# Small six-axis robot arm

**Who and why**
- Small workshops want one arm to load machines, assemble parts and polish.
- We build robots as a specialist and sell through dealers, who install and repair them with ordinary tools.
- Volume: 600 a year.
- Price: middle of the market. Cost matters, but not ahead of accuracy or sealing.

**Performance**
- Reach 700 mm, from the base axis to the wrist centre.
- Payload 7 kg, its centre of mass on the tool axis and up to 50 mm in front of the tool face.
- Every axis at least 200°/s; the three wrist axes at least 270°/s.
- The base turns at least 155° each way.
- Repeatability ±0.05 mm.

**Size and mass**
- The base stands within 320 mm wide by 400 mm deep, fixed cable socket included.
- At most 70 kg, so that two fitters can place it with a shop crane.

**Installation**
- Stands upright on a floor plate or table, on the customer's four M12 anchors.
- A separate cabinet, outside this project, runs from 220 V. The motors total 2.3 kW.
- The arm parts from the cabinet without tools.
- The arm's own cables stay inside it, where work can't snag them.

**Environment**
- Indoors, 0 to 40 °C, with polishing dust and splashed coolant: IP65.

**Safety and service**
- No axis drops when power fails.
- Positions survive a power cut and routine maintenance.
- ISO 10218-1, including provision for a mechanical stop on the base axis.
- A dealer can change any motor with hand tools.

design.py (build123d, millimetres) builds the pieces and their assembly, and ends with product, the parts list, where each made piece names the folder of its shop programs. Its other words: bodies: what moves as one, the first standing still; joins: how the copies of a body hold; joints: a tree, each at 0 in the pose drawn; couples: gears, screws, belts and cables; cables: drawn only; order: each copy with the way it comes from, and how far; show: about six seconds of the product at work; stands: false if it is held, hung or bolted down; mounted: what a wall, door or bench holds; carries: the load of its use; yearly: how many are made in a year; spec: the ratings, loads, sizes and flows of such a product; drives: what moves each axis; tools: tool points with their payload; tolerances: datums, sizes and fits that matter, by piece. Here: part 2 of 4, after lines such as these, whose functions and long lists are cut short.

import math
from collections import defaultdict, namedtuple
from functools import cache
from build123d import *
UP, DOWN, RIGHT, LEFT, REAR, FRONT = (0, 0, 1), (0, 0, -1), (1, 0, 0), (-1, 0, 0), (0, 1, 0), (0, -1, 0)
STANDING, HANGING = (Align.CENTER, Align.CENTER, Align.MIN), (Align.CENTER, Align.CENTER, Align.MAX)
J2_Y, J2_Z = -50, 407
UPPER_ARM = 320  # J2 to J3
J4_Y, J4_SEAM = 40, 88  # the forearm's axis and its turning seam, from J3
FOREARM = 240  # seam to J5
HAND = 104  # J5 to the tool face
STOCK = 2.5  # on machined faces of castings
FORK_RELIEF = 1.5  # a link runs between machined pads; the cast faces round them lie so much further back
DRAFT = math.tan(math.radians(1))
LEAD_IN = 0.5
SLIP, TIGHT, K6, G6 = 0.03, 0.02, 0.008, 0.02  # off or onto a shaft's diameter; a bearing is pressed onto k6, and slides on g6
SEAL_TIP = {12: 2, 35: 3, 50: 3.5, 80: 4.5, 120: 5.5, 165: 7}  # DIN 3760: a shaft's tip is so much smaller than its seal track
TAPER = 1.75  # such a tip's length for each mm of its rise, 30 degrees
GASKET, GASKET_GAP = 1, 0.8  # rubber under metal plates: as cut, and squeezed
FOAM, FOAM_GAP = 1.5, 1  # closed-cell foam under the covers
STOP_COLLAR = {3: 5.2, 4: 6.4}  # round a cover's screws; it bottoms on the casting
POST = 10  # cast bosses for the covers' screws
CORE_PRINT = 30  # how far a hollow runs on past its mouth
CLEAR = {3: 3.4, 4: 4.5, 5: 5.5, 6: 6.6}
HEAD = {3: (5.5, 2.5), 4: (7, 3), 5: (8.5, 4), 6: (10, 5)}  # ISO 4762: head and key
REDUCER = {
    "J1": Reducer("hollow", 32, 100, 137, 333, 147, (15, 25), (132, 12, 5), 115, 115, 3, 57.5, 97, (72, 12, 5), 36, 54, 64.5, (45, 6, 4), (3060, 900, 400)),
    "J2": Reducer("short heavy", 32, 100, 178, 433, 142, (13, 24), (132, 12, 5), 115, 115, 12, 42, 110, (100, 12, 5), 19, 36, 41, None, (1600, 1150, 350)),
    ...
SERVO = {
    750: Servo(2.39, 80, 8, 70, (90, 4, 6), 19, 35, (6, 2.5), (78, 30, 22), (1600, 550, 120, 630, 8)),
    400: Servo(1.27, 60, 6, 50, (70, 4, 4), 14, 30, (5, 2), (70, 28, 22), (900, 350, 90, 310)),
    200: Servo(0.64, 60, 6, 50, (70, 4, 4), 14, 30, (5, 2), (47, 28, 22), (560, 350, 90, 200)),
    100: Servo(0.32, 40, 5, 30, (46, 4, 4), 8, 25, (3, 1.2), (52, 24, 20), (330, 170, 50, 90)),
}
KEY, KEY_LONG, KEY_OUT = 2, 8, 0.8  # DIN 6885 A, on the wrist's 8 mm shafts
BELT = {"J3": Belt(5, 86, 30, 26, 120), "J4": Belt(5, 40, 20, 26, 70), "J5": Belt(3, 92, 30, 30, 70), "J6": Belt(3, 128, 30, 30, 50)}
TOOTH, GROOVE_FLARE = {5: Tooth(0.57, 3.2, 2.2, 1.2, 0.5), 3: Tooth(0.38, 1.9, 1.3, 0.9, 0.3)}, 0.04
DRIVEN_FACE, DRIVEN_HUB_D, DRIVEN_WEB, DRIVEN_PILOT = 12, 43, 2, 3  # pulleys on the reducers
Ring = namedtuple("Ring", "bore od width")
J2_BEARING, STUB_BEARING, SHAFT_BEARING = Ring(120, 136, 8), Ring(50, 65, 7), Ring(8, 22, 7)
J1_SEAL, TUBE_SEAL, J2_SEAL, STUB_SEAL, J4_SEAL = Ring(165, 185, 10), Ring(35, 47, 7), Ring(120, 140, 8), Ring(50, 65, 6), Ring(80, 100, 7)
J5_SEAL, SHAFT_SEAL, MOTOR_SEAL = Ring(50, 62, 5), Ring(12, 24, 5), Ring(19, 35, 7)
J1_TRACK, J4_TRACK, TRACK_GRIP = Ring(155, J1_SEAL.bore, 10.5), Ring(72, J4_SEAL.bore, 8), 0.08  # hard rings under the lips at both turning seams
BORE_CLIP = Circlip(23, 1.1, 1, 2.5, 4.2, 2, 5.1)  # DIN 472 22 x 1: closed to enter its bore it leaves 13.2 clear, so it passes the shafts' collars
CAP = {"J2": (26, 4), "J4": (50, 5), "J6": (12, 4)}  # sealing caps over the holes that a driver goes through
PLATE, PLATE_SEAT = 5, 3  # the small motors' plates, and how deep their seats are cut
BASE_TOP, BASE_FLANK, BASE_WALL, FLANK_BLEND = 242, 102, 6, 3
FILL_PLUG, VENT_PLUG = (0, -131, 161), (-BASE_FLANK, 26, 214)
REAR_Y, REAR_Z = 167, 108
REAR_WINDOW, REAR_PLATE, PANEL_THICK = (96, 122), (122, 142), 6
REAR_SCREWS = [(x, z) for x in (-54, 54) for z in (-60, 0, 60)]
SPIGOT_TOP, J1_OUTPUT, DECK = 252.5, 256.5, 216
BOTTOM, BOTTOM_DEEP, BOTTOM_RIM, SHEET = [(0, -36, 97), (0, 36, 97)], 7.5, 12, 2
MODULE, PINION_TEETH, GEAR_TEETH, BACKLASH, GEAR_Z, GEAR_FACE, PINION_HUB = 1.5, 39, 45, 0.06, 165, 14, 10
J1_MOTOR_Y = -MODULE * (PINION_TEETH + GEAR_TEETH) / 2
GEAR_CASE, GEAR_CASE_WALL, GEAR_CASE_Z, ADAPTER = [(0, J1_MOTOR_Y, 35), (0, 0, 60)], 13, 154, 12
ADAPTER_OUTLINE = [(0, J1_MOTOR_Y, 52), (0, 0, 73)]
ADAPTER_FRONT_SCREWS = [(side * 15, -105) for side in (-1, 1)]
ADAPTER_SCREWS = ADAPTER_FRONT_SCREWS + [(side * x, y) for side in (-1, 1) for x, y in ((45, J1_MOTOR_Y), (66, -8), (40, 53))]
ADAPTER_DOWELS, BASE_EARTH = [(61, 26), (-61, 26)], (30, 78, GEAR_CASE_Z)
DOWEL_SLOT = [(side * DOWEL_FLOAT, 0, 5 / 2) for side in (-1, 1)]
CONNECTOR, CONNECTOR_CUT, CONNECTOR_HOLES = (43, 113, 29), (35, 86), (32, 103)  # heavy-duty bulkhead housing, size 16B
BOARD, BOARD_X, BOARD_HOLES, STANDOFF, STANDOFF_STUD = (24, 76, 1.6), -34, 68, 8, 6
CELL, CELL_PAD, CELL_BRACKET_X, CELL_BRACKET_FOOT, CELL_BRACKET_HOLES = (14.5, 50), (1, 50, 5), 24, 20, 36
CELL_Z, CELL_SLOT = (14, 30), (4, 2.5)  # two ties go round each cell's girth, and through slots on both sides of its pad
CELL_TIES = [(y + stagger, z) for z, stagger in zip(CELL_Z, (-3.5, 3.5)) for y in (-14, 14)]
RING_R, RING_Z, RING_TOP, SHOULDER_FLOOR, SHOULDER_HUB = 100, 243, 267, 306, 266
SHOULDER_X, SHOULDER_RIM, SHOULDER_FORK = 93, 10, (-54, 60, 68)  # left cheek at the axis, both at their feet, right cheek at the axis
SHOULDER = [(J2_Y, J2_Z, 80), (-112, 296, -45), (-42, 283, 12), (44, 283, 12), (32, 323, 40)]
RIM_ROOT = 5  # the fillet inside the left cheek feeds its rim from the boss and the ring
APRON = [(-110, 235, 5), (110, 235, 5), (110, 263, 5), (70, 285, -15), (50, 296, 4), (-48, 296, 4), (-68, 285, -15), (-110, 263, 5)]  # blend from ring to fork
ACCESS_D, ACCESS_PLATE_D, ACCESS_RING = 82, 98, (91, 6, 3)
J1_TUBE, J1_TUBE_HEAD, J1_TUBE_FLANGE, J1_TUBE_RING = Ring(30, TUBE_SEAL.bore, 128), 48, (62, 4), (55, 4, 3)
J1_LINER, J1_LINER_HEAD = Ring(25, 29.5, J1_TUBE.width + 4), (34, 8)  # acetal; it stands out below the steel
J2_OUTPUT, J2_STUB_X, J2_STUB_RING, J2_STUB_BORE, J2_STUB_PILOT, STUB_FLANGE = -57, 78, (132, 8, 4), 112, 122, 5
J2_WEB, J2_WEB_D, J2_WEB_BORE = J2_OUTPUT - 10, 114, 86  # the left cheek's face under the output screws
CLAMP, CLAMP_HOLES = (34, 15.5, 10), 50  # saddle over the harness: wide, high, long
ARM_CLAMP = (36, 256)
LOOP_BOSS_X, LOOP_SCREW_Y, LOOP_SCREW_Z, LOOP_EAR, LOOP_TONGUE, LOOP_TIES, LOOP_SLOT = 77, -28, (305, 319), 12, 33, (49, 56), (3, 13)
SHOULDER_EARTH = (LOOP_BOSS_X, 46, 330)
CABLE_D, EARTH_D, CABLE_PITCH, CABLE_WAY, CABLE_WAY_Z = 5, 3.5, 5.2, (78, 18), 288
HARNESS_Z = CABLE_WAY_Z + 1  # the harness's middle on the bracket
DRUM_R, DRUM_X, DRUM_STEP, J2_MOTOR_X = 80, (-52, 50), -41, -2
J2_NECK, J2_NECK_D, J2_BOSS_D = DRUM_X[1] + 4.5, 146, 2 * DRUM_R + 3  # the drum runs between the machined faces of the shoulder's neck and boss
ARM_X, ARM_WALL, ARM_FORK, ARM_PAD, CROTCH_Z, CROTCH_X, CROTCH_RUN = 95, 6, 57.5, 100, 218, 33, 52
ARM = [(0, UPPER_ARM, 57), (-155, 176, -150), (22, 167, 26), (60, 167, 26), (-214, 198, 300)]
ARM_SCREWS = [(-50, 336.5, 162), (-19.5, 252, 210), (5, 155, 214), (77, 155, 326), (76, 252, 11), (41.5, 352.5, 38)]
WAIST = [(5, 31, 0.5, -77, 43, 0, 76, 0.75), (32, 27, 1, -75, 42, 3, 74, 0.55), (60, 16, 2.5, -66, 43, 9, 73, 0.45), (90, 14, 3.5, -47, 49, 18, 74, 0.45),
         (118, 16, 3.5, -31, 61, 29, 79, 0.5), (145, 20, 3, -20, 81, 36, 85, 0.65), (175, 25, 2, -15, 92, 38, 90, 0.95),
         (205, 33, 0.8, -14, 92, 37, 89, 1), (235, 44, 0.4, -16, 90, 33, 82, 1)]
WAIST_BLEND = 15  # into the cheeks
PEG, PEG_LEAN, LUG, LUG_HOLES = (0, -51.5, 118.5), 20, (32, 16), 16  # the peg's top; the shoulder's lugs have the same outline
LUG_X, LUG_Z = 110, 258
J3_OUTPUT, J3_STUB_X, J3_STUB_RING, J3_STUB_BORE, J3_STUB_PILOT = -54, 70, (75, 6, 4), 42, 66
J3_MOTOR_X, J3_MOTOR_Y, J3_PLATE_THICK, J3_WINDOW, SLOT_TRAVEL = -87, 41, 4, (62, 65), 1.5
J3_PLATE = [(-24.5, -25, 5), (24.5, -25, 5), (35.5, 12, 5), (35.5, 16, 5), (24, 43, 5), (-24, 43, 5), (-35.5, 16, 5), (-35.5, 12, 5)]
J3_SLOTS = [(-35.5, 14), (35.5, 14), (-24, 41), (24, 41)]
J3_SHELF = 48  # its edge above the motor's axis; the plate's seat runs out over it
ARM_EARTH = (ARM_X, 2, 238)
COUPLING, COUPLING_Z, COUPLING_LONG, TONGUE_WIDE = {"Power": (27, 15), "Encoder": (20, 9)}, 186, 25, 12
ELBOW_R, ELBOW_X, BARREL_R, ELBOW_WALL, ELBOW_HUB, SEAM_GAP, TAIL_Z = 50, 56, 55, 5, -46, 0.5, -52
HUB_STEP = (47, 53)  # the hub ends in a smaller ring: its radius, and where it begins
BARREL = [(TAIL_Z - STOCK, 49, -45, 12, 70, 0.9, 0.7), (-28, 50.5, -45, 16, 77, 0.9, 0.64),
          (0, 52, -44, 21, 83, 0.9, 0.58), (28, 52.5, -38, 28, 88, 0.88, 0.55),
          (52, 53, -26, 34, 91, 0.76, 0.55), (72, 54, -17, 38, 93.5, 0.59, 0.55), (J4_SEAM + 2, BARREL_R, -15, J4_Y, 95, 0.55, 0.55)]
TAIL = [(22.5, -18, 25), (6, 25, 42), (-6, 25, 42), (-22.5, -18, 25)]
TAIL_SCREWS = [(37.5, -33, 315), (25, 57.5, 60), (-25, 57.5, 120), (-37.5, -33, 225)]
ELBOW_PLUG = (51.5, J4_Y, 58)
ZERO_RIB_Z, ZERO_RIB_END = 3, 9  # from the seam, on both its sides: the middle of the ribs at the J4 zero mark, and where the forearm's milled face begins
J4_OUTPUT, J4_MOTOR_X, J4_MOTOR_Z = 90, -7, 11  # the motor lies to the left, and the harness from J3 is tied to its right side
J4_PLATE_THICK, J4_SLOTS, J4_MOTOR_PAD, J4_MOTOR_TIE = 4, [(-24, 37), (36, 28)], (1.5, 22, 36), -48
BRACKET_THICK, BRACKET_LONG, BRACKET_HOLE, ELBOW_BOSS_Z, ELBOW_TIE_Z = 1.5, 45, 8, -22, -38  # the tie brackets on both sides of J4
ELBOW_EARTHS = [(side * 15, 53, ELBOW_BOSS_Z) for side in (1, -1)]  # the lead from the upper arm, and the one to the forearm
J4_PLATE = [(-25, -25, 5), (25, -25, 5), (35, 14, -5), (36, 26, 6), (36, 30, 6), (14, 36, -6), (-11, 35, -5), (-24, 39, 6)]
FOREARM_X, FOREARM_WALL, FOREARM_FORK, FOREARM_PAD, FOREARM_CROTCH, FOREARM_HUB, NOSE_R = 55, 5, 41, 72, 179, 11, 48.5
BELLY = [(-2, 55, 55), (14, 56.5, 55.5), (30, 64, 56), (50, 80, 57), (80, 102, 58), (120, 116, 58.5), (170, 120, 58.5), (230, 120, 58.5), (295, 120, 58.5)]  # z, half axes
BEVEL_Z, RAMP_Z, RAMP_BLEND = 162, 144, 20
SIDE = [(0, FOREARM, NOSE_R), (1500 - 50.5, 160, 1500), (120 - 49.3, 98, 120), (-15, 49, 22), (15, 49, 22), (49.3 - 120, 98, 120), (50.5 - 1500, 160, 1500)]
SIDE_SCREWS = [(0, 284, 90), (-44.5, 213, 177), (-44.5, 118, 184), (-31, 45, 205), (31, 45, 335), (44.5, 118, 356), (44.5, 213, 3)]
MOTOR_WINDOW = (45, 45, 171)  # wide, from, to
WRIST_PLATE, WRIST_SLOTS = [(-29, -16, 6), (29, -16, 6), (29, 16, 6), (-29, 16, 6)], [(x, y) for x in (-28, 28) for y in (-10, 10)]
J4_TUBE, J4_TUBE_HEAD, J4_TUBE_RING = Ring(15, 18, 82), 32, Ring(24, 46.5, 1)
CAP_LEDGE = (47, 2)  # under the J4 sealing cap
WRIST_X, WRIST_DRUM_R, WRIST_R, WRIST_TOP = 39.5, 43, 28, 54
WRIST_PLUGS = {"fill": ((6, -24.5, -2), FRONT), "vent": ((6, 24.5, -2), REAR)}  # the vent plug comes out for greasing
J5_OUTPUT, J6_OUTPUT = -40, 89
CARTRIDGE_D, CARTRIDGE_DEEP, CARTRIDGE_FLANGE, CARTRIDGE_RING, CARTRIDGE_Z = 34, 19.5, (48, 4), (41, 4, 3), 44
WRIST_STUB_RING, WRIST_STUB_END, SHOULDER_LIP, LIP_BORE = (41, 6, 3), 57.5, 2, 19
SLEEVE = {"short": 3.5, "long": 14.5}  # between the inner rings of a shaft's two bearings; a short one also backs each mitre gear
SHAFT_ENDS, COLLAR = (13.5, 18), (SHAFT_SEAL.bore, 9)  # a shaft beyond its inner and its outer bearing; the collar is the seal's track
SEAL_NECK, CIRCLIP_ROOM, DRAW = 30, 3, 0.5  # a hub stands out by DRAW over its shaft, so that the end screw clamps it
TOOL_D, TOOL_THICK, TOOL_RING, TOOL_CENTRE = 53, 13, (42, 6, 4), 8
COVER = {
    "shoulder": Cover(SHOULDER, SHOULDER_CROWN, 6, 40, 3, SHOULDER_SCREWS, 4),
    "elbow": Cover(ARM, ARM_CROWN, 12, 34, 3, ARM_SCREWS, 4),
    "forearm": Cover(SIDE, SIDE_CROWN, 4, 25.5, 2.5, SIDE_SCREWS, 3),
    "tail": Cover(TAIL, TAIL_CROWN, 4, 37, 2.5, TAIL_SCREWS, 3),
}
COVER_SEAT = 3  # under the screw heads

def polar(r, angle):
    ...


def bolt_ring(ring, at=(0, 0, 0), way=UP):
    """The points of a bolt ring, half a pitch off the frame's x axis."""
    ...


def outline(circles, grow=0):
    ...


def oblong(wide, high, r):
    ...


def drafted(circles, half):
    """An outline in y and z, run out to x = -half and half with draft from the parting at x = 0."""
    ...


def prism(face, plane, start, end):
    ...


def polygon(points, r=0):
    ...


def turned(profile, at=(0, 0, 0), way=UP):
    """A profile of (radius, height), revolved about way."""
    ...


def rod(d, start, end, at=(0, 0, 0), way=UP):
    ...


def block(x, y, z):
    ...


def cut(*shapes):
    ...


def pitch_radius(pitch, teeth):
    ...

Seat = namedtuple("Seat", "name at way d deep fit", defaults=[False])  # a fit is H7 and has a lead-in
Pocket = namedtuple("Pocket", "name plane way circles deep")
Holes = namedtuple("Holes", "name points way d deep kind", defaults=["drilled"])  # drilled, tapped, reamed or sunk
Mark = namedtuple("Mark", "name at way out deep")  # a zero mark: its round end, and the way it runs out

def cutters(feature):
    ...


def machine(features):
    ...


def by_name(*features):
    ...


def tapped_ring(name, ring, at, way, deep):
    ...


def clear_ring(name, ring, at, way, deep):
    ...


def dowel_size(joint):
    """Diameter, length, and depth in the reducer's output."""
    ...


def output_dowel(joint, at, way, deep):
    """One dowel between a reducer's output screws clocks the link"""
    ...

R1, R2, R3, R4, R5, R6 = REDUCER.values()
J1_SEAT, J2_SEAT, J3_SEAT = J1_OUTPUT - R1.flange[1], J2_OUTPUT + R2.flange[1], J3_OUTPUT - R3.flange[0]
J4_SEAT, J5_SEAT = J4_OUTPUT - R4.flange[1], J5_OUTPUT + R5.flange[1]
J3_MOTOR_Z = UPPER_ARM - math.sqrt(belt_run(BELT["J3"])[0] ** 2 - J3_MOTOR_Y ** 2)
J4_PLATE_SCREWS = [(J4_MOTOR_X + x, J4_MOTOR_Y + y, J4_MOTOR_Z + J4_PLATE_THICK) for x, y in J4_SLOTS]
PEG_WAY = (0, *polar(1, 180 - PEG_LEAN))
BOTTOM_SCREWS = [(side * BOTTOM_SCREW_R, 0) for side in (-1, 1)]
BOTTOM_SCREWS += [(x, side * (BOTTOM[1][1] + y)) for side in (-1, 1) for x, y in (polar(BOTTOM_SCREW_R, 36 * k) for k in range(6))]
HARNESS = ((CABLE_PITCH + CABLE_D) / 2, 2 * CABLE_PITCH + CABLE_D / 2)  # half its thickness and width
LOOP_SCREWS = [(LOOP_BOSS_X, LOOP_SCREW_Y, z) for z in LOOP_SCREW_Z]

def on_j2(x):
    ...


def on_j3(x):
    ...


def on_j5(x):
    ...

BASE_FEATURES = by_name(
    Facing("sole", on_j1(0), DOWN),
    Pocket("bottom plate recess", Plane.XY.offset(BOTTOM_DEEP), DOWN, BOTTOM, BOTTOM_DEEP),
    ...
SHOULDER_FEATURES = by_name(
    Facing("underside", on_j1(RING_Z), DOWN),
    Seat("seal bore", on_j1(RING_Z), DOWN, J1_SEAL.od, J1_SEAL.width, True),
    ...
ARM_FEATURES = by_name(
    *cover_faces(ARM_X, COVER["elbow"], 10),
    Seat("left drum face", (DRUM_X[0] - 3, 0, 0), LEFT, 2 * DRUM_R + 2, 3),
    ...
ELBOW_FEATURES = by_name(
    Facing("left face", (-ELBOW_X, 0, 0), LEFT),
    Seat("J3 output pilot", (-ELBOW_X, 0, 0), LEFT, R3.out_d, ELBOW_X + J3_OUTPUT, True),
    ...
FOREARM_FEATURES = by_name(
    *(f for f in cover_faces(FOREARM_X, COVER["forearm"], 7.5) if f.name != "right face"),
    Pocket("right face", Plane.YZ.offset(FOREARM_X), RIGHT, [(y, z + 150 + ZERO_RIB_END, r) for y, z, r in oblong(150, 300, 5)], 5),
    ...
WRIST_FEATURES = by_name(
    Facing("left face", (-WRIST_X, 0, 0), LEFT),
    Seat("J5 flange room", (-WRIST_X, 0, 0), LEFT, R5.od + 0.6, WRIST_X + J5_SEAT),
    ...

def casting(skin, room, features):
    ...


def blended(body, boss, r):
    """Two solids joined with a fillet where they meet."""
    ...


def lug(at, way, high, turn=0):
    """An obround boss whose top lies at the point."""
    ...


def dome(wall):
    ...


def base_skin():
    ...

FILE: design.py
@cache
def base_room():
    with BuildPart() as room:
        add(dome(BASE_WALL + 0.5) & block((-150, 150), (-150, 150), (BOTTOM_DEEP + 9, DECK)))
        fillet(room.faces().filter_by(Axis.Z).edges(), 3)
        cut(prism(outline(GEAR_CASE, GEAR_CASE_WALL), Plane.XY, GEAR_CASE_Z - STOCK, DECK + 1))  # the gear case hangs under the deck
        cut(*(rod(GEAR_CASE_WALL, GEAR_CASE_Z - STOCK, DECK + 1, (x, y, 0)) for x, y in ADAPTER_FRONT_SCREWS))  # its wall swells round the front threads
        cut(rod(18, -30, 0, FILL_PLUG, FRONT), rod(20, -45, 0, VENT_PLUG, LEFT))  # bridges for the oil ways
        cut(rod(14, -STOCK, DECK, BASE_EARTH), Pos(BASE_EARTH) * block((-4, 4), (-20, 0), (1.5, DECK)))  # the earth post, on a rib
        add(prism(outline(GEAR_CASE), Plane.XY, GEAR_CASE_Z - 10, DECK))
        add(prism(outline(BOTTOM, -BOTTOM_RIM), Plane.XY, -CORE_PRINT, 30))
        add(Pos(0, 0, REAR_Z) * prism(outline(oblong(*REAR_WINDOW, 8)), Plane.XZ, -REAR_Y - CORE_PRINT, -85))
    return room.part


def make_base():
    return casting(base_skin(), base_room(), BASE_FEATURES)


@cache
def shoulder_skin():
    with BuildPart() as skin:
        with BuildSketch(Plane.YZ) as section:
            Polygon((0, RING_Z - STOCK), (RING_R, RING_Z - STOCK), (RING_R, RING_TOP), (40, SHOULDER_FLOOR), (0, SHOULDER_FLOOR), align=None)
            fillet(section.vertices().filter_by(lambda v: RING_TOP - 1 < v.Y < RING_TOP + 2), 5)
        revolve(axis=Axis.Z)
        add(drafted(APRON, RING_R + 1), mode=Mode.INTERSECT)
        add(drafted(SHOULDER, SHOULDER_X + STOCK))
        for way in (LEFT, RIGHT):
            add(lug((way[0] * (LUG_X + STOCK), 0, LUG_Z), way, 17))
    return skin.part


@cache
def shoulder_room():
    left, foot, right = SHOULDER_FORK
    gap = [(-foot, SHOULDER_FLOOR), (foot, SHOULDER_FLOOR), (foot, SHOULDER_FLOOR + 20), (right, SHOULDER_FLOOR + 50), (right, J2_Z + 100), (-foot, J2_Z + 100)]
    out = SHOULDER_X + CORE_PRINT
    bay = prism(outline(SHOULDER, -SHOULDER_RIM), Plane.YZ, -out, -foot - 6)
    with BuildPart() as room:
        add(prism(polygon(gap, 4), Plane.XZ, -100, 150) - rod(J2_BOSS_D, -foot - 1, left + STOCK, on_j2(0), RIGHT))  # a round boss faces the drum
        add(prism(outline(SHOULDER, -SHOULDER_RIM), Plane.YZ, right + 6, out))
        cut(rod(J2_NECK_D, J2_NECK - STOCK, out, on_j2(0), RIGHT))  # neck round the stub
        cut(*(rod(12, -10, STOCK, post, RIGHT) for post in (*LOOP_SCREWS, SHOULDER_EARTH)))
        add(bay.fillet(RIM_ROOT, bay.faces().sort_by(Axis.X)[-1].edges()) - rod(J2_WEB_D + 8, J2_WEB - STOCK, left, on_j2(0), RIGHT))
        add(prism(Pos(0, CABLE_WAY_Z) * outline(oblong(*CABLE_WAY, 5)), Plane.YZ, -foot - 10, right + 14))
        add(turned([(0, SHOULDER_HUB + STOCK), (48, SHOULDER_HUB + STOCK), (52, SHOULDER_HUB + 7),
                    (52, SHOULDER_FLOOR - 12), (49, SHOULDER_FLOOR - 9), (0, SHOULDER_FLOOR - 9)]))
        add([rod(ACCESS_D, SHOULDER_FLOOR - 10, SHOULDER_FLOOR + 1), rod(J2_WEB_BORE, J2_WEB - 5, left + STOCK + 1, on_j2(0), RIGHT)])
    return room.part


def make_shoulder():
    return casting(shoulder_skin(), shoulder_room(), SHOULDER_FEATURES)


def waist_section(z, spine, bevel, front, half, widest, rear, full, wall=0):
    front, rear, half, spine = front + wall, rear - wall, half - wall, spine - wall / 2
    back, edges = max(spine, 22 - wall / 2), []
    for s in (1, -1):
        edges += [Edge.make_line((0, front - spine * DRAFT, z), (s * spine, front, z)),
                  Edge.make_line((s * spine, front, z), (s * (spine + 3), front + bevel, z))]
        for x, y in ((spine + 3, front + bevel), (back, rear)):
            edges.append(Edge.make_bezier((s * x, y, z), (s * (x + full * (half - x)), y + (1.15 - full) * 0.25 * (widest - y), z),
                                          (s * half, widest + 0.9 * full * (y - widest), z), (s * half, widest, z)))
        edges.append(Edge.make_line((s * back, rear, z), (0, rear + back * DRAFT, z)))
    return Wire(edges)


def elbow_fork(grow):
    """The gap between the elbow's cheeks, with its crotch bevelled at front and rear."""
    floor, wide, narrow = CROTCH_Z - grow, ARM_FORK + FORK_RELIEF + grow, CROTCH_X + FORK_RELIEF + 0.65 * grow
    slope = (wide - narrow) / CROTCH_RUN
    side = [(narrow - 40 * slope, floor - 40), (wide, floor + CROTCH_RUN), (wide, UPPER_ARM + 80)]
    across = [(-80, floor - 34), (-18 + grow, floor - 34), (grow, floor), (77 - 0.6 * grow, floor),
              (96 - 0.6 * grow, floor - 34), (115, floor - 34), (115, UPPER_ARM + 75), (-80, UPPER_ARM + 75)]
    return prism(polygon(side + [(-x, z) for x, z in side[::-1]], 12), Plane.XZ, -150, 150) & prism(polygon(across, 4), Plane.YZ, -100, 100)


@cache
def upper_arm_skin():
    left, right = DRUM_X
    drum = [(0, left - STOCK), (DRUM_R - 2.4, left - STOCK), (DRUM_R - 2, DRUM_STEP - 2), (DRUM_R - 0.4, DRUM_STEP),
            (DRUM_R + 0.5, 0), (DRUM_R - 0.5, right - 2), (DRUM_R - 4.5, right + STOCK), (0, right + STOCK)]
    with BuildPart() as skin:
        waist = blended(Solid.make_loft([waist_section(*row) for row in WAIST]), lug(PEG, PEG_WAY, 24, 90), 3)
        add(blended(waist, drafted(ARM, ARM_X + STOCK), WAIST_BLEND))
        add(Rot(-90, 0, 0) * turned(drum, way=RIGHT))
    return skin.part


@cache
def upper_arm_room():
    out = ARM_X + CORE_PRINT
    with BuildPart() as room:
        add(prism(outline(ARM, -ARM_WALL), Plane.YZ, -out, out))
        add(Solid.make_loft([waist_section(*row[:4], min(row[4], 76), *row[5:], wall=ARM_WALL + 2) for row in WAIST[1:7]]))
        cut(elbow_fork(ARM_WALL))
        cut(*(rod(POST, 74, out + 1, (0, y, z), way) for y, z, _ in ARM_SCREWS for way in (LEFT, RIGHT)))
        cut(rod(110, 55, STOCK - J3_SEAT, on_j3(0), LEFT), rod(J3_STUB_RING[0] + 12, 55, J3_STUB_X + STOCK, on_j3(0), RIGHT))  # bosses for reducer and stub
        cut(*(rod(12, -55, 40, post, RIGHT) for post in (*ARM_FEATURES["clamp screws"].points, ARM_EARTH)))
        cut(block((J3_MOTOR_X - STOCK, J3_MOTOR_X + 8), (-30, 100), (140, J3_MOTOR_Z + J3_SHELF)))  # shelf for the motor plate
        add(prism(outline(ARM_FEATURES["motor window"].circles, -STOCK), Plane.YZ, -out, -60))
        add(prism(Pos(J3_MOTOR_Y, J3_MOTOR_Z + 20) * outline(oblong(50, J3_WINDOW[1] - 39, 5)), Plane.YZ, -60, 50))  # the crotch is relieved over the motor
        cut(rod(2 * DRUM_R - 4, -60, J2_MOTOR_X + STOCK, way=RIGHT), rod(2 * DRUM_R - 4, 26, 60, way=RIGHT))  # the drum's two ends
        add(rod(2 * (DRUM_R - 8), J2_MOTOR_X + STOCK, 26, way=RIGHT))
        add(elbow_fork(0) - [rod(ARM_PAD, ARM_FORK - STOCK, ARM_X, on_j3(0), way) for way in (LEFT, RIGHT)])
    return room.part


def make_upper_arm():
    return casting(upper_arm_skin(), upper_arm_room(), ARM_FEATURES)


def barrel_section(z, half, bottom, widest, top, below, above, wall=0):
    half, edges = half - wall, []
    for s, y, full in ((1, bottom + wall, below), (1, top - wall, above), (-1, top - wall, above), (-1, bottom + wall, below)):
        edges.append(Edge.make_bezier((0, y, z), (s * full * half, y + math.copysign(full * half * DRAFT, widest - y), z),
                                      (s * half, widest + full * (y - widest), z), (s * half, widest, z)))
    return Wire(edges)


def zero_ribs(y, z):
    """Two short ribs on the right side; the J4 zero mark is milled between them."""
    return [Solid.make_loft([(Plane.YZ.offset(x) * Pos(y + side, z) * outline(oblong(2.5, 9, 0.8), grow)).outer_wire()
                             for x, grow in ((BARREL_R - 2, 0.6), (BARREL_R + 1.5, 0))]) for side in (-2.5, 2.5)]


@cache
def elbow_housing_skin():
    half = ELBOW_X + STOCK
    hub = turned([(0, -half), (ELBOW_R - 0.6, -half), (ELBOW_R + 0.6, 0), (ELBOW_R - 0.6, half), (0, half)], way=RIGHT)
    step = [HUB_STEP, (ELBOW_R + 6, HUB_STEP[1] + 0.5), (ELBOW_R + 6, half + 1), (HUB_STEP[0] - 0.2, half + 1)]
    x, y, z = ELBOW_PLUG
    teardrop = [(Plane.YZ.offset(x + out) * outline([(y, z, 9.5), (y, z - 15, 3)], grow)).outer_wire() for out, grow in ((-6, 1.5), (3, 0))]
    with BuildPart() as skin:
        add(blended(Solid.make_loft([barrel_section(*row) for row in BARREL]), hub, 3))
        cut(*(turned(step, way=way) for way in (LEFT, RIGHT)))
        add(Solid.make_loft([(Plane.YZ.offset(x) * Pos(84, 62) * outline(oblong(18, 10, 2), grow)).outer_wire() for x, grow in ((0, 0.7), (36, 0))]))  # gauge lug
        add(zero_ribs(J4_Y, J4_SEAM - ZERO_RIB_Z))
        add(Solid.make_loft(teardrop, ruled=True))
    return skin.part


@cache
def elbow_housing_room():
    with BuildPart() as room:
        add(Solid.make_loft([barrel_section(*row, wall=ELBOW_WALL + 0.5) for row in BARREL]) & block((-60, 60), (-60, 100), (TAIL_Z + 5, J4_SEAT - 9)))
        add(rod(2 * (ELBOW_R - ELBOW_WALL), -42, 36, way=RIGHT))
        add(prism(outline(TAIL, -ELBOW_WALL), Plane.XY, TAIL_Z - CORE_PRINT, TAIL_Z + 8))
        cut(rod(70, -ELBOW_HUB - STOCK, 60, way=LEFT), rod(76, 38, 60, way=RIGHT), rod(18, -21, 5, ELBOW_PLUG, RIGHT))  # bosses for output, bearing and plug
        cut(*(rod(POST, TAIL_Z - CORE_PRINT, TAIL_Z + 12, (x, y, 0)) for x, y, _ in TAIL_SCREWS))
        for boss in (*ELBOW_FEATURES["bracket screw"].points, *ELBOW_EARTHS):  # each hangs on a rib
            cut(rod(9, -STOCK, 15, boss), Pos(boss) * block((-3, 3), (0, 30), (1.5, 15)))
        for x, y, z in J4_PLATE_SCREWS:  # brackets for the motor plate
            cut(block(sorted((x, 2.2 * x)), (y - 1, y + 9), (z + 1.5, z + 16)), rod(11, -STOCK, 16, (x, y, z)))
    return room.part


def make_elbow_housing():
    return casting(elbow_housing_skin(), elbow_housing_room(), ELBOW_FEATURES)


def belly(wall):
    return Solid.make_loft([Wire([Edge.make_ellipse(wide - wall + 0.01, high - wall, Plane.XY.offset(z))]) for z, wide, high in BELLY])


def wrist_fork(grow, half):
    """The gap between the wrist's cheeks, bevelled so that the hand folds back."""
    side = [(28 - 0.4 * grow, FOREARM_CROTCH - grow), (53, BEVEL_Z - 1.4 * grow), (75, BEVEL_Z - 1.4 * grow), (75, FOREARM + 70)]
    return prism(polygon(side + [(-y, z) for y, z in side[::-1]], 8), Plane.YZ, -half, half)


@cache
def forearm_skin():
    side = [(-45, BEVEL_Z + 12, 5.5), (-60.6, BEVEL_Z + 2, -10), (-60, RAMP_Z - 14, 5), (-60, -20, 5)]
    with BuildPart() as skin:
        add(belly(0))
        add(drafted([SIDE[0], *side, *((-y, z, r) for y, z, r in side[::-1])], FOREARM_X + STOCK), mode=Mode.INTERSECT)
        fillet(skin.edges().filter_by(lambda edge: RAMP_Z < edge.center().Z < BEVEL_Z - 5 and 10 < abs(edge.center().X) < FOREARM_FORK), RAMP_BLEND)
        add(rod(J4_TRACK.bore + 2 * STOCK, -J4_SEAL.width - STOCK, 0))
        add(zero_ribs(0, ZERO_RIB_Z))
    return skin.part

@cache
def forearm_room():
    inner, (wide, start, end) = FOREARM_X - 10, MOTOR_WINDOW
    ramp = [(56, FOREARM_HUB + STOCK), (56, RAMP_Z - 10), (34, FOREARM_CROTCH)]
    with BuildPart() as room:
        add(belly(FOREARM_WALL + 0.5) & prism(polygon(ramp + [(-y, z) for y, z in ramp[::-1]]), Plane.YZ, -inner, inner))
        cut(wrist_fork(FOREARM_WALL, FOREARM_X), rod(CAP["J4"][0] + 10, FOREARM_CROTCH - CAP["J4"][1] - CAP_LEDGE[1], FOREARM_CROTCH))
        cut(*(rod(POST, inner - 3, FOREARM_X + 1, (0, y, z), way) for y, z, _ in SIDE_SCREWS[2:6] for way in (LEFT, RIGHT)))
        add(prism(Pos(0, (start + end) / 2) * outline(oblong(wide, end - start, 5)), Plane.YZ, -FOREARM_X - CORE_PRINT, FOREARM_X + CORE_PRINT))
        pads = [rod(R5.out_d + 1, -FOREARM_X, J5_OUTPUT + STOCK, on_j5(0), RIGHT), rod(FOREARM_PAD, FOREARM_FORK - STOCK, FOREARM_X, on_j5(0), RIGHT)]
        add(wrist_fork(0, FOREARM_FORK + FORK_RELIEF) - pads)
    return room.part


def make_forearm():
    return casting(forearm_skin(), forearm_room(), FOREARM_FEATURES)


@cache
def wrist_body_skin():
    half = WRIST_X + STOCK
    with BuildPart() as skin:
        with BuildSketch(Plane.XZ) as section:  # reducer drum and gear barrel
            Polygon((-half, 0), (-half, -WRIST_DRUM_R), (-12, -WRIST_DRUM_R), (-9, -WRIST_R), (half, -WRIST_R), (half, 0), align=None)
            fillet(section.vertices().filter_by(lambda v: -13 < v.X < -8), 4)
        revolve(axis=Axis.X)
    neck = turned([(0, 0), (WRIST_R - 1.5, 0), (R6.od / 2, WRIST_TOP - 6), (R6.od / 2, WRIST_TOP + STOCK), (0, WRIST_TOP + STOCK)])
    return blended(skin.part, neck, 3) + [turned([(0, -3), (10, -3), (8, 4.5), (0, 4.5)], *plug) for plug in WRIST_PLUGS.values()]


@cache
def wrist_body_room():
    with BuildPart() as room:
        add(turned([(0, -22), (20, -22), (20, 23), (17, 26), (0, 26)], way=RIGHT))
        cut(*(rod(13, -7, 0, *plug) for plug in WRIST_PLUGS.values()))  # bosses for the plugs' threads
    return room.part


def make_wrist_body():
    return casting(wrist_body_skin(), wrist_body_room(), WRIST_FEATURES)


# ================================================================ moulded covers, rim on z = 0
def scallops(cover, grow, floor):
    """The recesses for the screw heads, open toward the rim."""
    r = HEAD[cover.thread][0] / 2 + 1.6 + grow
    mouth = [(0, 0, r), (14, 0, r + 2)]
    recess = Solid.make_loft([(Pos(0, 0, z) * outline(mouth, z * DRAFT)).outer_wire() for z in (floor, cover.deep + 1)], ruled=True)
    return [Pos(a, b) * Rot(0, 0, outward) * recess for a, b, outward in cover.screws]


def cover_body(cover, wall):
    levels = [(-1 if wall else 0, cover.rim, -wall), (cover.skirt - wall / 4, cover.rim, -wall - 2 * DRAFT * cover.skirt),
              (cover.deep - wall, cover.crown, -0.65 * wall)]
    return Solid.make_loft([(Pos(0, 0, z) * outline(circles, grow)).outer_wire() for z, circles, grow in levels], ruled=True)


@cache
def cover_skin(name):
    cover = COVER[name]
    with BuildPart() as skin:
        add(cover_body(cover, 0))
        fillet(skin.faces().sort_by(Axis.Z)[-1].edges(), 2.5)
        cut(*scallops(cover, 0, COVER_SEAT))
        r = STOP_COLLAR[cover.thread] / 2
        add([turned([(0, 0), (r, 0), (r - 0.05, FOAM_GAP), (0, FOAM_GAP)], (a, b, 0), DOWN) for a, b, _ in cover.screws])
        cut(*(rod(CLEAR[cover.thread], -FOAM_GAP, COVER_SEAT + 1, (a, b, 0)) for a, b, _ in cover.screws))
    return skin.part


@cache
def cover_room(name):
    cover = COVER[name]
    with BuildPart() as room:
        add(cover_body(cover, cover.wall))
        fillet(room.faces().sort_by(Axis.Z)[-1].edges(), 1.5)
        cut(*scallops(cover, cover.wall - 0.5, -2))
    return room.part


def cover_shell(name):
    with BuildPart() as shell:
        add(cover_skin(name))
        cut(cover_room(name))
    return shell.part


def make_right_shoulder_cover():
    return cover_shell("shoulder")


def make_left_shoulder_cover():
    return mirror(cover_shell("shoulder"), Plane.XZ)


def make_right_elbow_cover():
    return cover_shell("elbow")


def make_left_elbow_cover():
    return mirror(cover_shell("elbow"), Plane.XZ)


@cache
def make_forearm_cover():
    return cover_shell("forearm")


def make_tail_cover():
    return cover_shell("tail")


# ================================================================ turned pieces
# From z = start: outer and inner are steps (diameter, up to z); grooves are (root diameter, from, to).
# tip: the z of the edge that a seal's lip goes over; flare: how far both mouths of the bore open for cables.
Turned = namedtuple("Turned", "start outer inner holes grooves tip flare", defaults=[(), (), None, 0])


def turning_profile(piece):
    """The half section, with every outside corner chamfered."""
    def stairs(steps):
        levels = [piece.start] + [z for _, z in steps]
        return [(d / 2, z) for (d, end), start in zip(steps, levels) for z in (start, end)]

    def legs(r, z):
        if (r, z) in stairs(piece.outer):
            rise = SEAL_TIP[round(2 * r)] / 2 if z == piece.tip else 0
        else:
            rise = piece.flare
        return (rise, TAPER * rise) if rise else (LEAD_IN, LEAD_IN)

    corners, profile = stairs(piece.outer) + stairs(piece.inner or [(0, piece.outer[-1][1])])[::-1], []
    for before, (r, z), after in zip(corners[-1:] + corners, corners, corners[1:] + corners[:1]):
        back, on = ((Vector(other) - Vector(r, z)).normalized() for other in (before, after))
        if r and on.cross(back).Z > 0:
            across, along = legs(r, z)
            profile += [(r + way.X * across, z + way.Y * along) for way in (back, on)]
        else:
            profile.append((r, z))
    return profile


def turned_piece(piece):
    with BuildPart() as part:
        with BuildSketch(Plane.XZ):
            Polygon(*turning_profile(piece), align=None)
        revolve(axis=Axis.Z)
        for d, start, end in piece.grooves:
            cut(rod(d, start, end) if piece.inner else rod(d + 2, start, end) - rod(d, start, end))
        for holes in piece.holes:
            cut(*cutters(holes))
    return part.part


def sunk_ring(ring, z, way, sunk, through):
    points = bolt_ring(ring, (0, 0, z), way)
    return [Holes("screw heads", points, way, 2 * ring[2], sunk, "sunk"), Holes("screws", points, way, CLEAR[ring[2]], through)]


def tip_diameter(pitch, teeth):
    return round(2 * (pitch_radius(pitch, teeth) - TOOTH[pitch][0]), 2)


def reducer_pulley_blank(joint):
    unit, top = REDUCER[joint], DRIVEN_WEB + DRIVEN_FACE
    return Turned(-DRIVEN_PILOT, [(DRIVEN_HUB_D, DRIVEN_WEB), (tip_diameter(5, BELT[joint].driven), top)],
                  [(unit.hub, 0), (unit.bore, top)], [clear_ring("screws", unit.in_ring, (0, 0, top), UP, top + 0.5)])


def bearing_span(sleeve):
    return 2 * SHAFT_BEARING.width + SLEEVE[sleeve]


def shaft_blank(sleeve, grooves=()):
    """z = 0 under the inner bearing; the outer one lies against the collar."""
    span, d = bearing_span(sleeve), SHAFT_BEARING.bore
    ends = [Holes("end thread", [(0, 0, z)], way, 3, 8.5, "tapped") for z, way in ((-SHAFT_ENDS[0], DOWN), (span + SHAFT_ENDS[1], UP))]
    return Turned(-SHAFT_ENDS[0], [(d + K6, span), (COLLAR[0], span + COLLAR[1]), (d, span + SHAFT_ENDS[1])], None, ends, grooves, span + COLLAR[1])


def shaft_housing(start, outer, sleeve, holes, tip=None):
    """Lip, bore and DIN 472 groove for two 608 bearings, and a neck with the seal's seat."""
    top = start + SHOULDER_LIP + bearing_span(sleeve)
    end = top + CIRCLIP_ROOM + SHAFT_SEAL.width
    inner = [(LIP_BORE, start + SHOULDER_LIP), (SHAFT_BEARING.od, top + CIRCLIP_ROOM), (SHAFT_SEAL.od, end)]
    return Turned(start, [*outer, (SEAL_NECK, end)], inner, holes, [(BORE_CLIP.groove, top, top + BORE_CLIP.slot)], tip)


def plain_ring(size, **more):
    return Turned(0, [(size.od, size.width)], [(size.bore, size.width)], **more)


GEAR_TOP = J1_OUTPUT - R1.tail - GEAR_Z
WRIST_STUB_START = CARTRIDGE_Z - CARTRIDGE_DEEP
TOOL_TOP = HAND - J6_OUTPUT
LINER_SEAT = J1_TUBE_FLANGE[1] - J1_LINER_HEAD[1]
J2_STUB_TIP, J3_STUB_TIP = DRUM_X[1] - 23.5 - J2_STUB_X, ELBOW_X - 17.5 - J3_STUB_X
TURNED = {
    "J1 gear": Turned(0, [(MODULE * (GEAR_TEETH + 2), GEAR_FACE), (R1.hub + 7, GEAR_TOP + 3)], [(R1.bore, GEAR_TOP), (R1.hub, GEAR_TOP + 3)],
                      [clear_ring("screws", R1.in_ring, (0, 0, 0), DOWN, GEAR_TOP + 0.5)]),
    "J1 pinion": Turned(-PINION_HUB, [(36, 0), (MODULE * (PINION_TEETH + 2), GEAR_FACE)], [(SERVO[750].shaft, GEAR_FACE)]),
    "J1 cable tube": Turned(-J1_TUBE.width, [(J1_TUBE.od, -8), (J1_TUBE_HEAD - SLIP, 0), J1_TUBE_FLANGE],
                            [(J1_TUBE.bore, LINER_SEAT), (J1_LINER_HEAD[0], J1_TUBE_FLANGE[1])],
                            [clear_ring("screws", J1_TUBE_RING, (0, 0, J1_TUBE_FLANGE[1]), UP, J1_TUBE_FLANGE[1] + 0.5)], tip=-J1_TUBE.width),
    "J1 tube liner": Turned(-J1_LINER.width, [(J1_LINER.od, LINER_SEAT), (J1_LINER_HEAD[0] + 4 * TIGHT, J1_TUBE_FLANGE[1])],
                            [(J1_LINER.bore, J1_TUBE_FLANGE[1])], flare=1.2),
    "J1 seal track": plain_ring(J1_TRACK, tip=J1_TRACK.width),
    "J4 seal track": plain_ring(J4_TRACK, tip=J4_TRACK.width),
    "J2 stub": Turned(J2_STUB_TIP, [(J2_BEARING.bore - G6, DRUM_X[1] + 5 - J2_STUB_X), (J2_STUB_PILOT - 0.1, 0),
                                    (J2_STUB_RING[0] + 7.5, STUB_FLANGE)], [(J2_STUB_BORE, STUB_FLANGE)],
                      [clear_ring("screws", J2_STUB_RING, (0, 0, STUB_FLANGE), UP, STUB_FLANGE + 0.5)], tip=J2_STUB_TIP),
    "J3 stub": Turned(J3_STUB_TIP, [(STUB_BEARING.bore - G6, ARM_FORK - J3_STUB_X), (J3_STUB_PILOT - SLIP, 0),
                                    (J3_STUB_RING[0] + 10, STUB_FLANGE)], [(J3_STUB_BORE, STUB_FLANGE)],
                      [clear_ring("screws", J3_STUB_RING, (0, 0, STUB_FLANGE), UP, STUB_FLANGE + 0.5)], tip=J3_STUB_TIP),
    "J3 reducer pulley": reducer_pulley_blank("J3"),
    "J4 reducer pulley": reducer_pulley_blank("J4"),
    "J4 cable tube": Turned(-J4_TUBE.width, [(J4_TUBE.od, J4_OUTPUT - J4_SEAM - FOREARM_HUB), (J4_TUBE_HEAD - 0.1, 0)], [(J4_TUBE.bore, 0)], flare=0.6),
    "Bearing cartridge": shaft_housing(-CARTRIDGE_DEEP, [(CARTRIDGE_D - SLIP, 0), CARTRIDGE_FLANGE], "short",
                                       [clear_ring("screws", CARTRIDGE_RING, (0, 0, CARTRIDGE_FLANGE[1]), UP, CARTRIDGE_FLANGE[1] + 0.5)]),
    "Wrist stub": shaft_housing(WRIST_STUB_START,
                                [(CARTRIDGE_D - SLIP, WRIST_X), (STUB_BEARING.bore - G6, FOREARM_X + 0.5), (STUB_BEARING.bore + 4, WRIST_STUB_END)], "long",
                                sunk_ring(WRIST_STUB_RING, WRIST_STUB_END, UP, 4, WRIST_STUB_END - WRIST_X + 0.5), WRIST_X),
    "Input shaft": shaft_blank("short", [(7.6, -0.9, 0)]),  # DIN 471
    "Cross shaft": shaft_blank("long"),
    **{f"{name.title()} sleeve": plain_ring(Ring(SHAFT_BEARING.bore + 0.1, 11.5, long)) for name, long in SLEEVE.items()},
    "Tool flange": Turned(-2, [(42, TOOL_TOP - TOOL_THICK), (TOOL_D, TOOL_TOP)], [(R6.out_d, 0), (TOOL_CENTRE, TOOL_TOP)],
                          [*sunk_ring(R6.out_ring, TOOL_TOP, UP, 5, TOOL_TOP + 0.5),
                           Holes("tool threads", [(*polar(TOOL_RING[0] / 2, 60 * k), TOOL_TOP) for k in range(TOOL_RING[1])], UP, TOOL_RING[2], 8, "tapped"),
                           Holes("tool dowel", [(0, -TOOL_RING[0] / 2, TOOL_TOP)], UP, 4, 6, "reamed")]),
}


def tooth_gaps(teeth):
    """Involute gaps, 20 degrees."""
    pressure = math.radians(20)
    r = MODULE * teeth / 2
    base, root = r * math.cos(pressure), r - 1.25 * MODULE

    def flank(radius):
        roll = math.acos(base / max(radius, base))
        return polar(radius, math.degrees((math.pi * MODULE / 2 + BACKLASH) / (2 * r) + math.tan(roll) - roll - math.tan(pressure) + pressure))

    side = [flank(radius) for radius in (root, r, r + 1.1 * MODULE)]
    other = [(x, -y) for x, y in side]
    gap = Face(Wire([Edge.make_three_point_arc(*side), Edge.make_line(side[2], other[2]),
                     Edge.make_three_point_arc(*other), Edge.make_line(other[0], side[0])]))
    return [Rot(0, 0, k * 360 / teeth) * prism(gap, Plane.XY, 0, GEAR_FACE) for k in range(teeth)]


def make_j1_gear():
    with BuildPart() as gear:
        add(turned_piece(TURNED["J1 gear"]))
        cut(*tooth_gaps(GEAR_TEETH))
    return gear.part


PINION_KEYWAY = (SERVO[750].key[0], SERVO[750].shaft / 2 + 2.8)  # DIN 6885
PINION_SCREW = Holes("set screw", [(18, 0, -PINION_HUB / 2)], RIGHT, 5, 7.5, "tapped")


def make_j1_pinion():
    wide, high = PINION_KEYWAY
    with BuildPart() as pinion:
        add(turned_piece(TURNED["J1 pinion"]))
        cut(*tooth_gaps(PINION_TEETH))
        cut(block((0, high), (-wide / 2, wide / 2), (-PINION_HUB, GEAR_FACE)))
        cut(*cutters(PINION_SCREW))
    return pinion.part


def groove_outline(pitch, teeth):
    """An HTD groove on the x axis: round root, flared flanks and rounded tips, closed outside the pulley."""
    tooth, tips = TOOTH[pitch], tip_diameter(pitch, teeth) / 2
    side = tooth.wide / 2 + GROOVE_FLARE + tooth.tip
    edge = math.sqrt((tips + 0.02 - tooth.tip) ** 2 - side ** 2)
    half = [(edge + tooth.tip + 0.51, side, 0.5), (edge, side, -tooth.tip)]
    return [*half, (tips - tooth.deep + tooth.wide / 2, 0, tooth.wide / 2), *((x, -y, r) for x, y, r in half[::-1])]


def belt_grooves(pitch, teeth, start, end):
    groove = prism(outline(groove_outline(pitch, teeth)), Plane.XY, start, end)
    return [Rot(0, 0, k * 360 / teeth) * groove for k in range(teeth)]


def reducer_pulley(joint):
    with BuildPart() as pulley:
        add(turned_piece(TURNED[f"{joint} reducer pulley"]))
        cut(*belt_grooves(5, BELT[joint].driven, DRIVEN_WEB, DRIVEN_WEB + DRIVEN_FACE))  # HTD 5M
    return pulley.part


def make_j3_reducer_pulley():
    return reducer_pulley("J3")


def make_j4_reducer_pulley():
    return reducer_pulley("J4")


def key_seats(name):
    """The middle of each key, and the end of the shaft that its keyway runs out at."""
    return [(end - math.copysign(KEY_LONG / 2 + 0.5, end), end) for end in (TURNED[name].start, TURNED[name].outer[-1][1])]


KEYWAY_FLOOR = SHAFT_BEARING.bore / 2 + KEY_OUT - KEY


def keyways(name):
    """The centres of both round ends of each keyway."""
    return [(middle - math.copysign((KEY_LONG - KEY) / 2, end), end) for middle, end in key_seats(name)]


def keyed_shaft(name):
    with BuildPart() as shaft:
        add(turned_piece(TURNED[name]))
        cut(*(prism(outline([(0, z, KEY / 2) for z in ends]), Plane.YZ, KEYWAY_FLOOR, KEYWAY_FLOOR + KEY) for ends in keyways(name)))
    return shaft.part


@cache
def make_input_shaft():
    return keyed_shaft("Input shaft")


def make_cross_shaft():
    return keyed_shaft("Cross shaft")


def make_j1_seal_track():
    return turned_piece(TURNED["J1 seal track"])


def make_j4_seal_track():
    return turned_piece(TURNED["J4 seal track"])


def make_j1_tube_liner():
    return turned_piece(TURNED["J1 tube liner"])


def make_j1_cable_tube():
    return turned_piece(TURNED["J1 cable tube"])


def make_j2_stub():
    return turned_piece(TURNED["J2 stub"])


def make_j3_stub():
    return turned_piece(TURNED["J3 stub"])


def make_j4_cable_tube():
    return turned_piece(TURNED["J4 cable tube"])


@cache
def make_bearing_cartridge():
    return turned_piece(TURNED["Bearing cartridge"])


def make_wrist_stub():
    return turned_piece(TURNED["Wrist stub"])


@cache
def make_short_sleeve():
    return turned_piece(TURNED["Short sleeve"])


def make_long_sleeve():
    return turned_piece(TURNED["Long sleeve"])


FLANGE_BACK = by_name(output_dowel("J6", (0, 0, 0), DOWN, 6), Mark("J6 mark", (TOOL_D / 2, 0, TOOL_TOP - TOOL_THICK), DOWN, RIGHT, 3))


def make_tool_flange():
    with BuildPart() as flange:
        add(turned_piece(TURNED["Tool flange"]))
        machine(FLANGE_BACK)
    return flange.part


# ================================================================ plates, brackets and gaskets
ADAPTER_FEATURES = by_name(
    Seat("motor pilot", (0, J1_MOTOR_Y, 0), DOWN, SERVO[750].pilot, ADAPTER + 0.5, True),
    Seat("seal bore", (0, 0, 0), DOWN, TUBE_SEAL.od, TUBE_SEAL.width + 1, True),
    Seat("tube hole", (0, 0, TUBE_SEAL.width + 1), DOWN, J1_TUBE.od + 4, ADAPTER - TUBE_SEAL.width - 0.5),
    tapped_ring("motor screws", SERVO[750].ring, (0, J1_MOTOR_Y, 0), DOWN, ADAPTER + 2),
    Holes("screw heads", [(x, y, 0) for x, y in ADAPTER_SCREWS], DOWN, 10, 5.5, "sunk"),
    Holes("screws", [(x, y, 0) for x, y in ADAPTER_SCREWS], DOWN, CLEAR[5], ADAPTER + 0.5),
    Holes("dowel hole", [(*ADAPTER_DOWELS[0], 0)], DOWN, 5, ADAPTER + 1, "reamed"),
    Pocket("dowel slot", Plane((*ADAPTER_DOWELS[1], ADAPTER + 0.5)), DOWN, DOWEL_SLOT, ADAPTER + 0.5),
)


def make_j1_motor_adapter():
    with BuildPart() as adapter:
        extrude(outline(ADAPTER_OUTLINE), ADAPTER, dir=UP)
        machine(ADAPTER_FEATURES)
    return adapter.part


def motor_plate(circles, thick, servo, slots, thread):
    with BuildPart() as plate:
        with BuildSketch():
            add(outline(circles))
            Circle(servo.pilot / 2 + 0.15, mode=Mode.SUBTRACT)
            with Locations(*bolt_ring(servo.ring)):
                Circle(servo.ring[2] / 2, mode=Mode.SUBTRACT)
            with Locations(*slots):  # the plate slides to tension the belt
                SlotCenterToCenter(2 * SLOT_TRAVEL, CLEAR[thread], rotation=90, mode=Mode.SUBTRACT)
        extrude(amount=thick)
    return plate.part


def make_j3_motor_plate():
    return motor_plate(J3_PLATE, J3_PLATE_THICK, SERVO[400], J3_SLOTS, 4)


def make_j4_motor_plate():
    return motor_plate(J4_PLATE, J4_PLATE_THICK, SERVO[200], J4_SLOTS, 5)


@cache
def make_wrist_motor_plate():
    return motor_plate(WRIST_PLATE, PLATE, SERVO[100], WRIST_SLOTS, 4)


def flat_piece(face, thick, holes, window=None):
    """holes: {diameter: points}"""
    with BuildPart() as plate:
        with BuildSketch():
            add(face)
            if window:
                add(window, mode=Mode.SUBTRACT)
            for d, points in holes.items():
                with Locations(*(point[:2] for point in points)):
                    Circle(d / 2, mode=Mode.SUBTRACT)
        extrude(amount=thick)
    return plate.part


def disc(d):
    return Face(Wire.make_circle(d / 2))


CONNECTOR_SCREWS = [(x * CONNECTOR_HOLES[0] / 2, y * CONNECTOR_HOLES[1] / 2, 0) for x in (-1, 1) for y in (-1, 1)]
BOARD_SCREWS = [(BOARD_X, y * BOARD_HOLES / 2, 0) for y in (-1, 1)]
CELL_BRACKET_SCREWS = [(CELL_BRACKET_X + 13, y * CELL_BRACKET_HOLES / 2, 0) for y in (-1, 1)]


def make_connector_plate():
    return flat_piece(outline(oblong(*REAR_PLATE, 10)), PANEL_THICK,
                      {CLEAR[4]: REAR_SCREWS, 4: CONNECTOR_SCREWS, 3: BOARD_SCREWS + CELL_BRACKET_SCREWS}, outline(oblong(*CONNECTOR_CUT, 2)))


def make_connector_plate_gasket():
    return flat_piece(outline(oblong(*REAR_PLATE, 10)), GASKET, {CLEAR[4]: REAR_SCREWS}, outline(oblong(*REAR_WINDOW, 8)))


def make_bottom_plate():
    return flat_piece(outline(BOTTOM, -0.5), SHEET, {CLEAR[4]: BOTTOM_SCREWS})


def make_bottom_gasket():
    return flat_piece(outline(BOTTOM, -0.5), GASKET, {CLEAR[4]: BOTTOM_SCREWS}, outline(BOTTOM, -BOTTOM_RIM))


def make_access_plate():
    return flat_piece(disc(ACCESS_PLATE_D), SHEET, {CLEAR[3]: bolt_ring(ACCESS_RING)})


def make_access_gasket():
    return flat_piece(disc(ACCESS_PLATE_D), GASKET, {CLEAR[3]: bolt_ring(ACCESS_RING)}, disc(ACCESS_D))


def make_j4_tube_ring():
    """It is the washer of the J4 output screws, and shuts the tube's head in."""
    return flat_piece(disc(J4_TUBE_RING.od), J4_TUBE_RING.width, {CLEAR[3]: bolt_ring(R4.out_ring)}, disc(J4_TUBE_RING.bore))


def cover_gasket(name, wide):
    """A pad seals all round each stop collar; the tapped hole under it is blind."""
    cover = COVER[name]
    window = outline(cover.rim, -wide) - [Pos(a, b) * disc(POST + 0.5) for a, b, _ in cover.screws]
    return flat_piece(outline(cover.rim), FOAM, {STOP_COLLAR[cover.thread]: cover.screws}, window)


@cache
def make_shoulder_gasket():
    return cover_gasket("shoulder", 7)


@cache
def make_elbow_gasket():
    return cover_gasket("elbow", 5)


@cache
def make_forearm_gasket():
    return cover_gasket("forearm", 5)


def make_tail_gasket():
    return cover_gasket("tail", 5)


# A bent strip: its middle line in x and z, thickness and width. The inner radius is one thickness.
# slots: (y, z, wide, high) in the leg that rises from the foot; foot: how wide the foot is left, from the strip's edge at -y.
Strip = namedtuple("Strip", "line thick wide slots foot", defaults=[(), None])
CLAMP_STRIP = Strip([(x, z + 0.75) for x, z in ((-CLAMP_HOLES / 2 - 6, 0), (-CLAMP[0] / 2, 0), (-CLAMP[0] / 2, CLAMP[1]),
                                                (CLAMP[0] / 2, CLAMP[1]), (CLAMP[0] / 2, 0), (CLAMP_HOLES / 2 + 6, 0))], 1.5, CLAMP[2])
TONGUE_X, TONGUE = HARNESS[0] + SHEET / 2, (43, 58)  # the cell bracket ends in a tongue that the harness is tied to
CELL_STRIP = Strip([(TONGUE_X, TONGUE[1]), (TONGUE_X, TONGUE[0]), (CELL_BRACKET_X, TONGUE[0]), (CELL_BRACKET_X, SHEET / 2),
                    (CELL_BRACKET_X + CELL_BRACKET_FOOT, SHEET / 2)], SHEET, CELL[1],
                   [(y, z + side * (CELL_PAD[2] + CELL_SLOT[1]) / 2, *CELL_SLOT) for y, z in CELL_TIES for side in (-1, 1)])
TIE_STRIP = Strip([(0, BRACKET_LONG), (0, BRACKET_THICK / 2), (BRACKET_HOLE + 5, BRACKET_THICK / 2)], BRACKET_THICK, TONGUE_WIDE)
TIE_SCREWS = [(BRACKET_HOLE, 0, 0)]
LOOP_WIDE = (LOOP_TONGUE + LOOP_EAR) / 2 - LOOP_SCREW_Y
LOOP_ROOT = (LOOP_BOSS_X + SHEET, (LOOP_TONGUE - LOOP_WIDE) / 2, HARNESS_Z - HARNESS[0] - SHEET / 2)  # the bracket's origin in the shoulder
LOOP_HOLES = [(z - LOOP_ROOT[2], (LOOP_EAR - LOOP_WIDE) / 2, 0) for z in LOOP_SCREW_Z]
LOOP_STRIP = Strip([(0, LOOP_ROOT[0] - LOOP_TIES[0] + 6), (0, SHEET / 2), (LOOP_HOLES[1][0] + LOOP_EAR / 2, SHEET / 2)], SHEET, LOOP_WIDE,
                   [((LOOP_WIDE - LOOP_SLOT[0]) / 2 - LOOP_TONGUE, LOOP_ROOT[0] - sum(LOOP_TIES) / 2, *LOOP_SLOT)], LOOP_EAR)
CLAMP_SCREWS = [(x * CLAMP_HOLES / 2, 0, 0) for x in (-1, 1)]


def bent(strip, holes, d):
    with BuildPart() as bracket:
        with BuildSketch(Plane.XZ):
            with BuildLine():
                FilletPolyline(*strip.line, radius=1.5 * strip.thick)
            trace(line_width=strip.thick)
        extrude(amount=strip.wide / 2, both=True)
        cut(*(rod(d, -1, strip.thick + 1, at) for at in holes))
        x = strip.line[-2][0]
        for y, z, wide, high in strip.slots:
            with Locations((x, y, z)):
                Box(2 * strip.thick, wide, high, mode=Mode.SUBTRACT)
        if strip.foot:
            cut(block((x - strip.thick, strip.line[-1][0]), (strip.foot - strip.wide / 2, strip.wide / 2), (0, 3 * strip.thick)))
    return bracket.part


@cache
def make_cable_clamp():
    return bent(CLAMP_STRIP, CLAMP_SCREWS, CLEAR[4])


CLAMP_BAR = oblong(CLAMP_HOLES + 12, CLAMP[2], 2)


def make_coupling_bracket():
    """A clamp bar with a tongue."""
    half = [(TONGUE_WIDE / 2 - 2, COUPLING_Z + 4 - ARM_CLAMP[1], 2), (TONGUE_WIDE / 2 + 3, -CLAMP[2] / 2 - 3, -3)]
    return flat_piece(outline([*CLAMP_BAR, *((-x, y, r) for x, y, r in half[::-1]), *half]), SHEET, {CLEAR[4]: CLAMP_SCREWS})


@cache
def make_tie_bracket():
    return bent(TIE_STRIP, TIE_SCREWS, CLEAR[4])


def make_loop_bracket():
    return bent(LOOP_STRIP, LOOP_HOLES, CLEAR[4])


def make_cell_bracket():
    return bent(CELL_STRIP, CELL_BRACKET_SCREWS, CLEAR[3])


def make_battery_board():
    with BuildPart() as board:
        Box(*BOARD, align=STANDING)
        with GridLocations(0, BOARD_HOLES, 1, 2):
            Hole(1.6)
    return board.part


# ================================================================ bought parts
# The reducers' teeth and rollers, the windings and the contacts are left out of them
RUNNING = 0.3  # between the parts of a reducer
SHAFT_END = {  # under the output face; the wave generator is screwed against it
    "J2": J2_MOTOR_X - SERVO[750].reach - J2_OUTPUT,
    "J5": CARTRIDGE_DEEP - SHOULDER_LIP - FOREARM_X + SHAFT_ENDS[0] - J5_OUTPUT,
    "J6": J6_OUTPUT - WRIST_STUB_START - SHOULDER_LIP - bearing_span("short") - SHAFT_ENDS[1],
}

def reducer_inside(unit):
    """Pitch radius of the teeth, depth of the output bearing, and depth of the flexspline's mouth."""
    return 1.27 * unit.size, max(0.33 * unit.back, 2.5 * unit.out_ring[2] + 1.5), unit.back - (8 if unit.in_ring else 4 if unit.kind == "cup" else 2)


def o_ring_bore(unit):
    return unit.pilot + 1


def reducer_housing(joint):
    """Circular spline and the outer ring of the crossed roller bearing; the output face is z = 0."""
    unit = REDUCER[joint]
    teeth, bearing, mouth = reducer_inside(unit)
    race, rear = max(unit.out_d / 2, teeth + 2) + RUNNING, unit.hub / 2 + RUNNING if unit.in_ring else teeth + 1
    body, pilot, (front, seat) = (unit.body - SLIP) / 2, (unit.pilot - SLIP) / 2, unit.flange
    with BuildPart() as housing:
        add(turned([(race, -unit.front), (body - LEAD_IN, -unit.front), (body, -unit.front - LEAD_IN), (body, -front),
                    (unit.od / 2 - LEAD_IN, -front), (unit.od / 2, -front - LEAD_IN), (unit.od / 2, -seat),
                    (pilot, -seat), (pilot, LEAD_IN - unit.back), (pilot - LEAD_IN, -unit.back),
                    (rear, -unit.back), (rear, -mouth - 1), (teeth + RUNNING, -mouth - 1),
                    (teeth + RUNNING, -bearing - RUNNING), (race, -bearing - RUNNING)]))
        cut(*cutters(clear_ring("", unit.ring, (0, 0, -front), UP, seat - front)))
        inner, face = o_ring_bore(unit) / 2 - 0.3, -front if joint == "J3" else -seat
        cut(turned([(inner, face - 1.2), (inner + 2.1, face - 1.2), (inner + 2.1, face + 1.2), (inner, face + 1.2)]))
        if unit.kind == "cup":  # the joints of its rings and their small screws show
            cut(*(rod(unit.body + 1, -z - 0.5, -z) - rod(unit.body - 0.8, -z - 0.5, -z) for z in (8, 13, 18)))
            add([rod(3.8, 0, 2, at) for at in bolt_ring((unit.body - 6, 8), (0, 0, -unit.front))])
            cut(*(rod(3, -seat, -front, (*polar(unit.ring[0] / 2, 90 * k), 0)) for k in range(4)))  # jacking holes
    return housing.part


def reducer_output(joint):
    """Output flange, inner ring of the bearing, and the flexspline's thin cup."""
    unit = REDUCER[joint]
    teeth, bearing, mouth = reducer_inside(unit)
    face, race = (unit.out_d - SLIP) / 2, max((unit.out_d - SLIP) / 2, teeth + 2)
    hole = unit.bore / 2 + 2.5 + RUNNING if unit.in_ring else CARTRIDGE_D / 2 if joint == "J5" else CAP[joint][0] / 2
    step = [(face, -unit.front), (race, -unit.front)] if race > face else []
    with BuildPart() as output:
        add(turned([(hole, 0), (face - LEAD_IN, 0), (face, -LEAD_IN), *step, (race, -bearing), (teeth, -bearing),
                    (teeth, -mouth), (teeth - 1, -mouth), (teeth - 1, -bearing), (hole, -bearing)]))
        cut(*(rod(unit.out_ring[2], -2.5 * unit.out_ring[2], 0, at) for at in bolt_ring(unit.out_ring)))
        pin, _, deep = dowel_size(joint)
        cut(rod(pin - TIGHT / 2, -deep, 0, (unit.out_ring[0] / 2, 0, 0)))
    return output.part


def shaft_hole(d, start, end, key=(KEY, KEY_OUT)):
    """A bore with its keyway."""
    wide, out = key
    return [rod(d, start, end), block((0, d / 2 + out + 0.2), (-wide / 2, wide / 2), (start, end))]
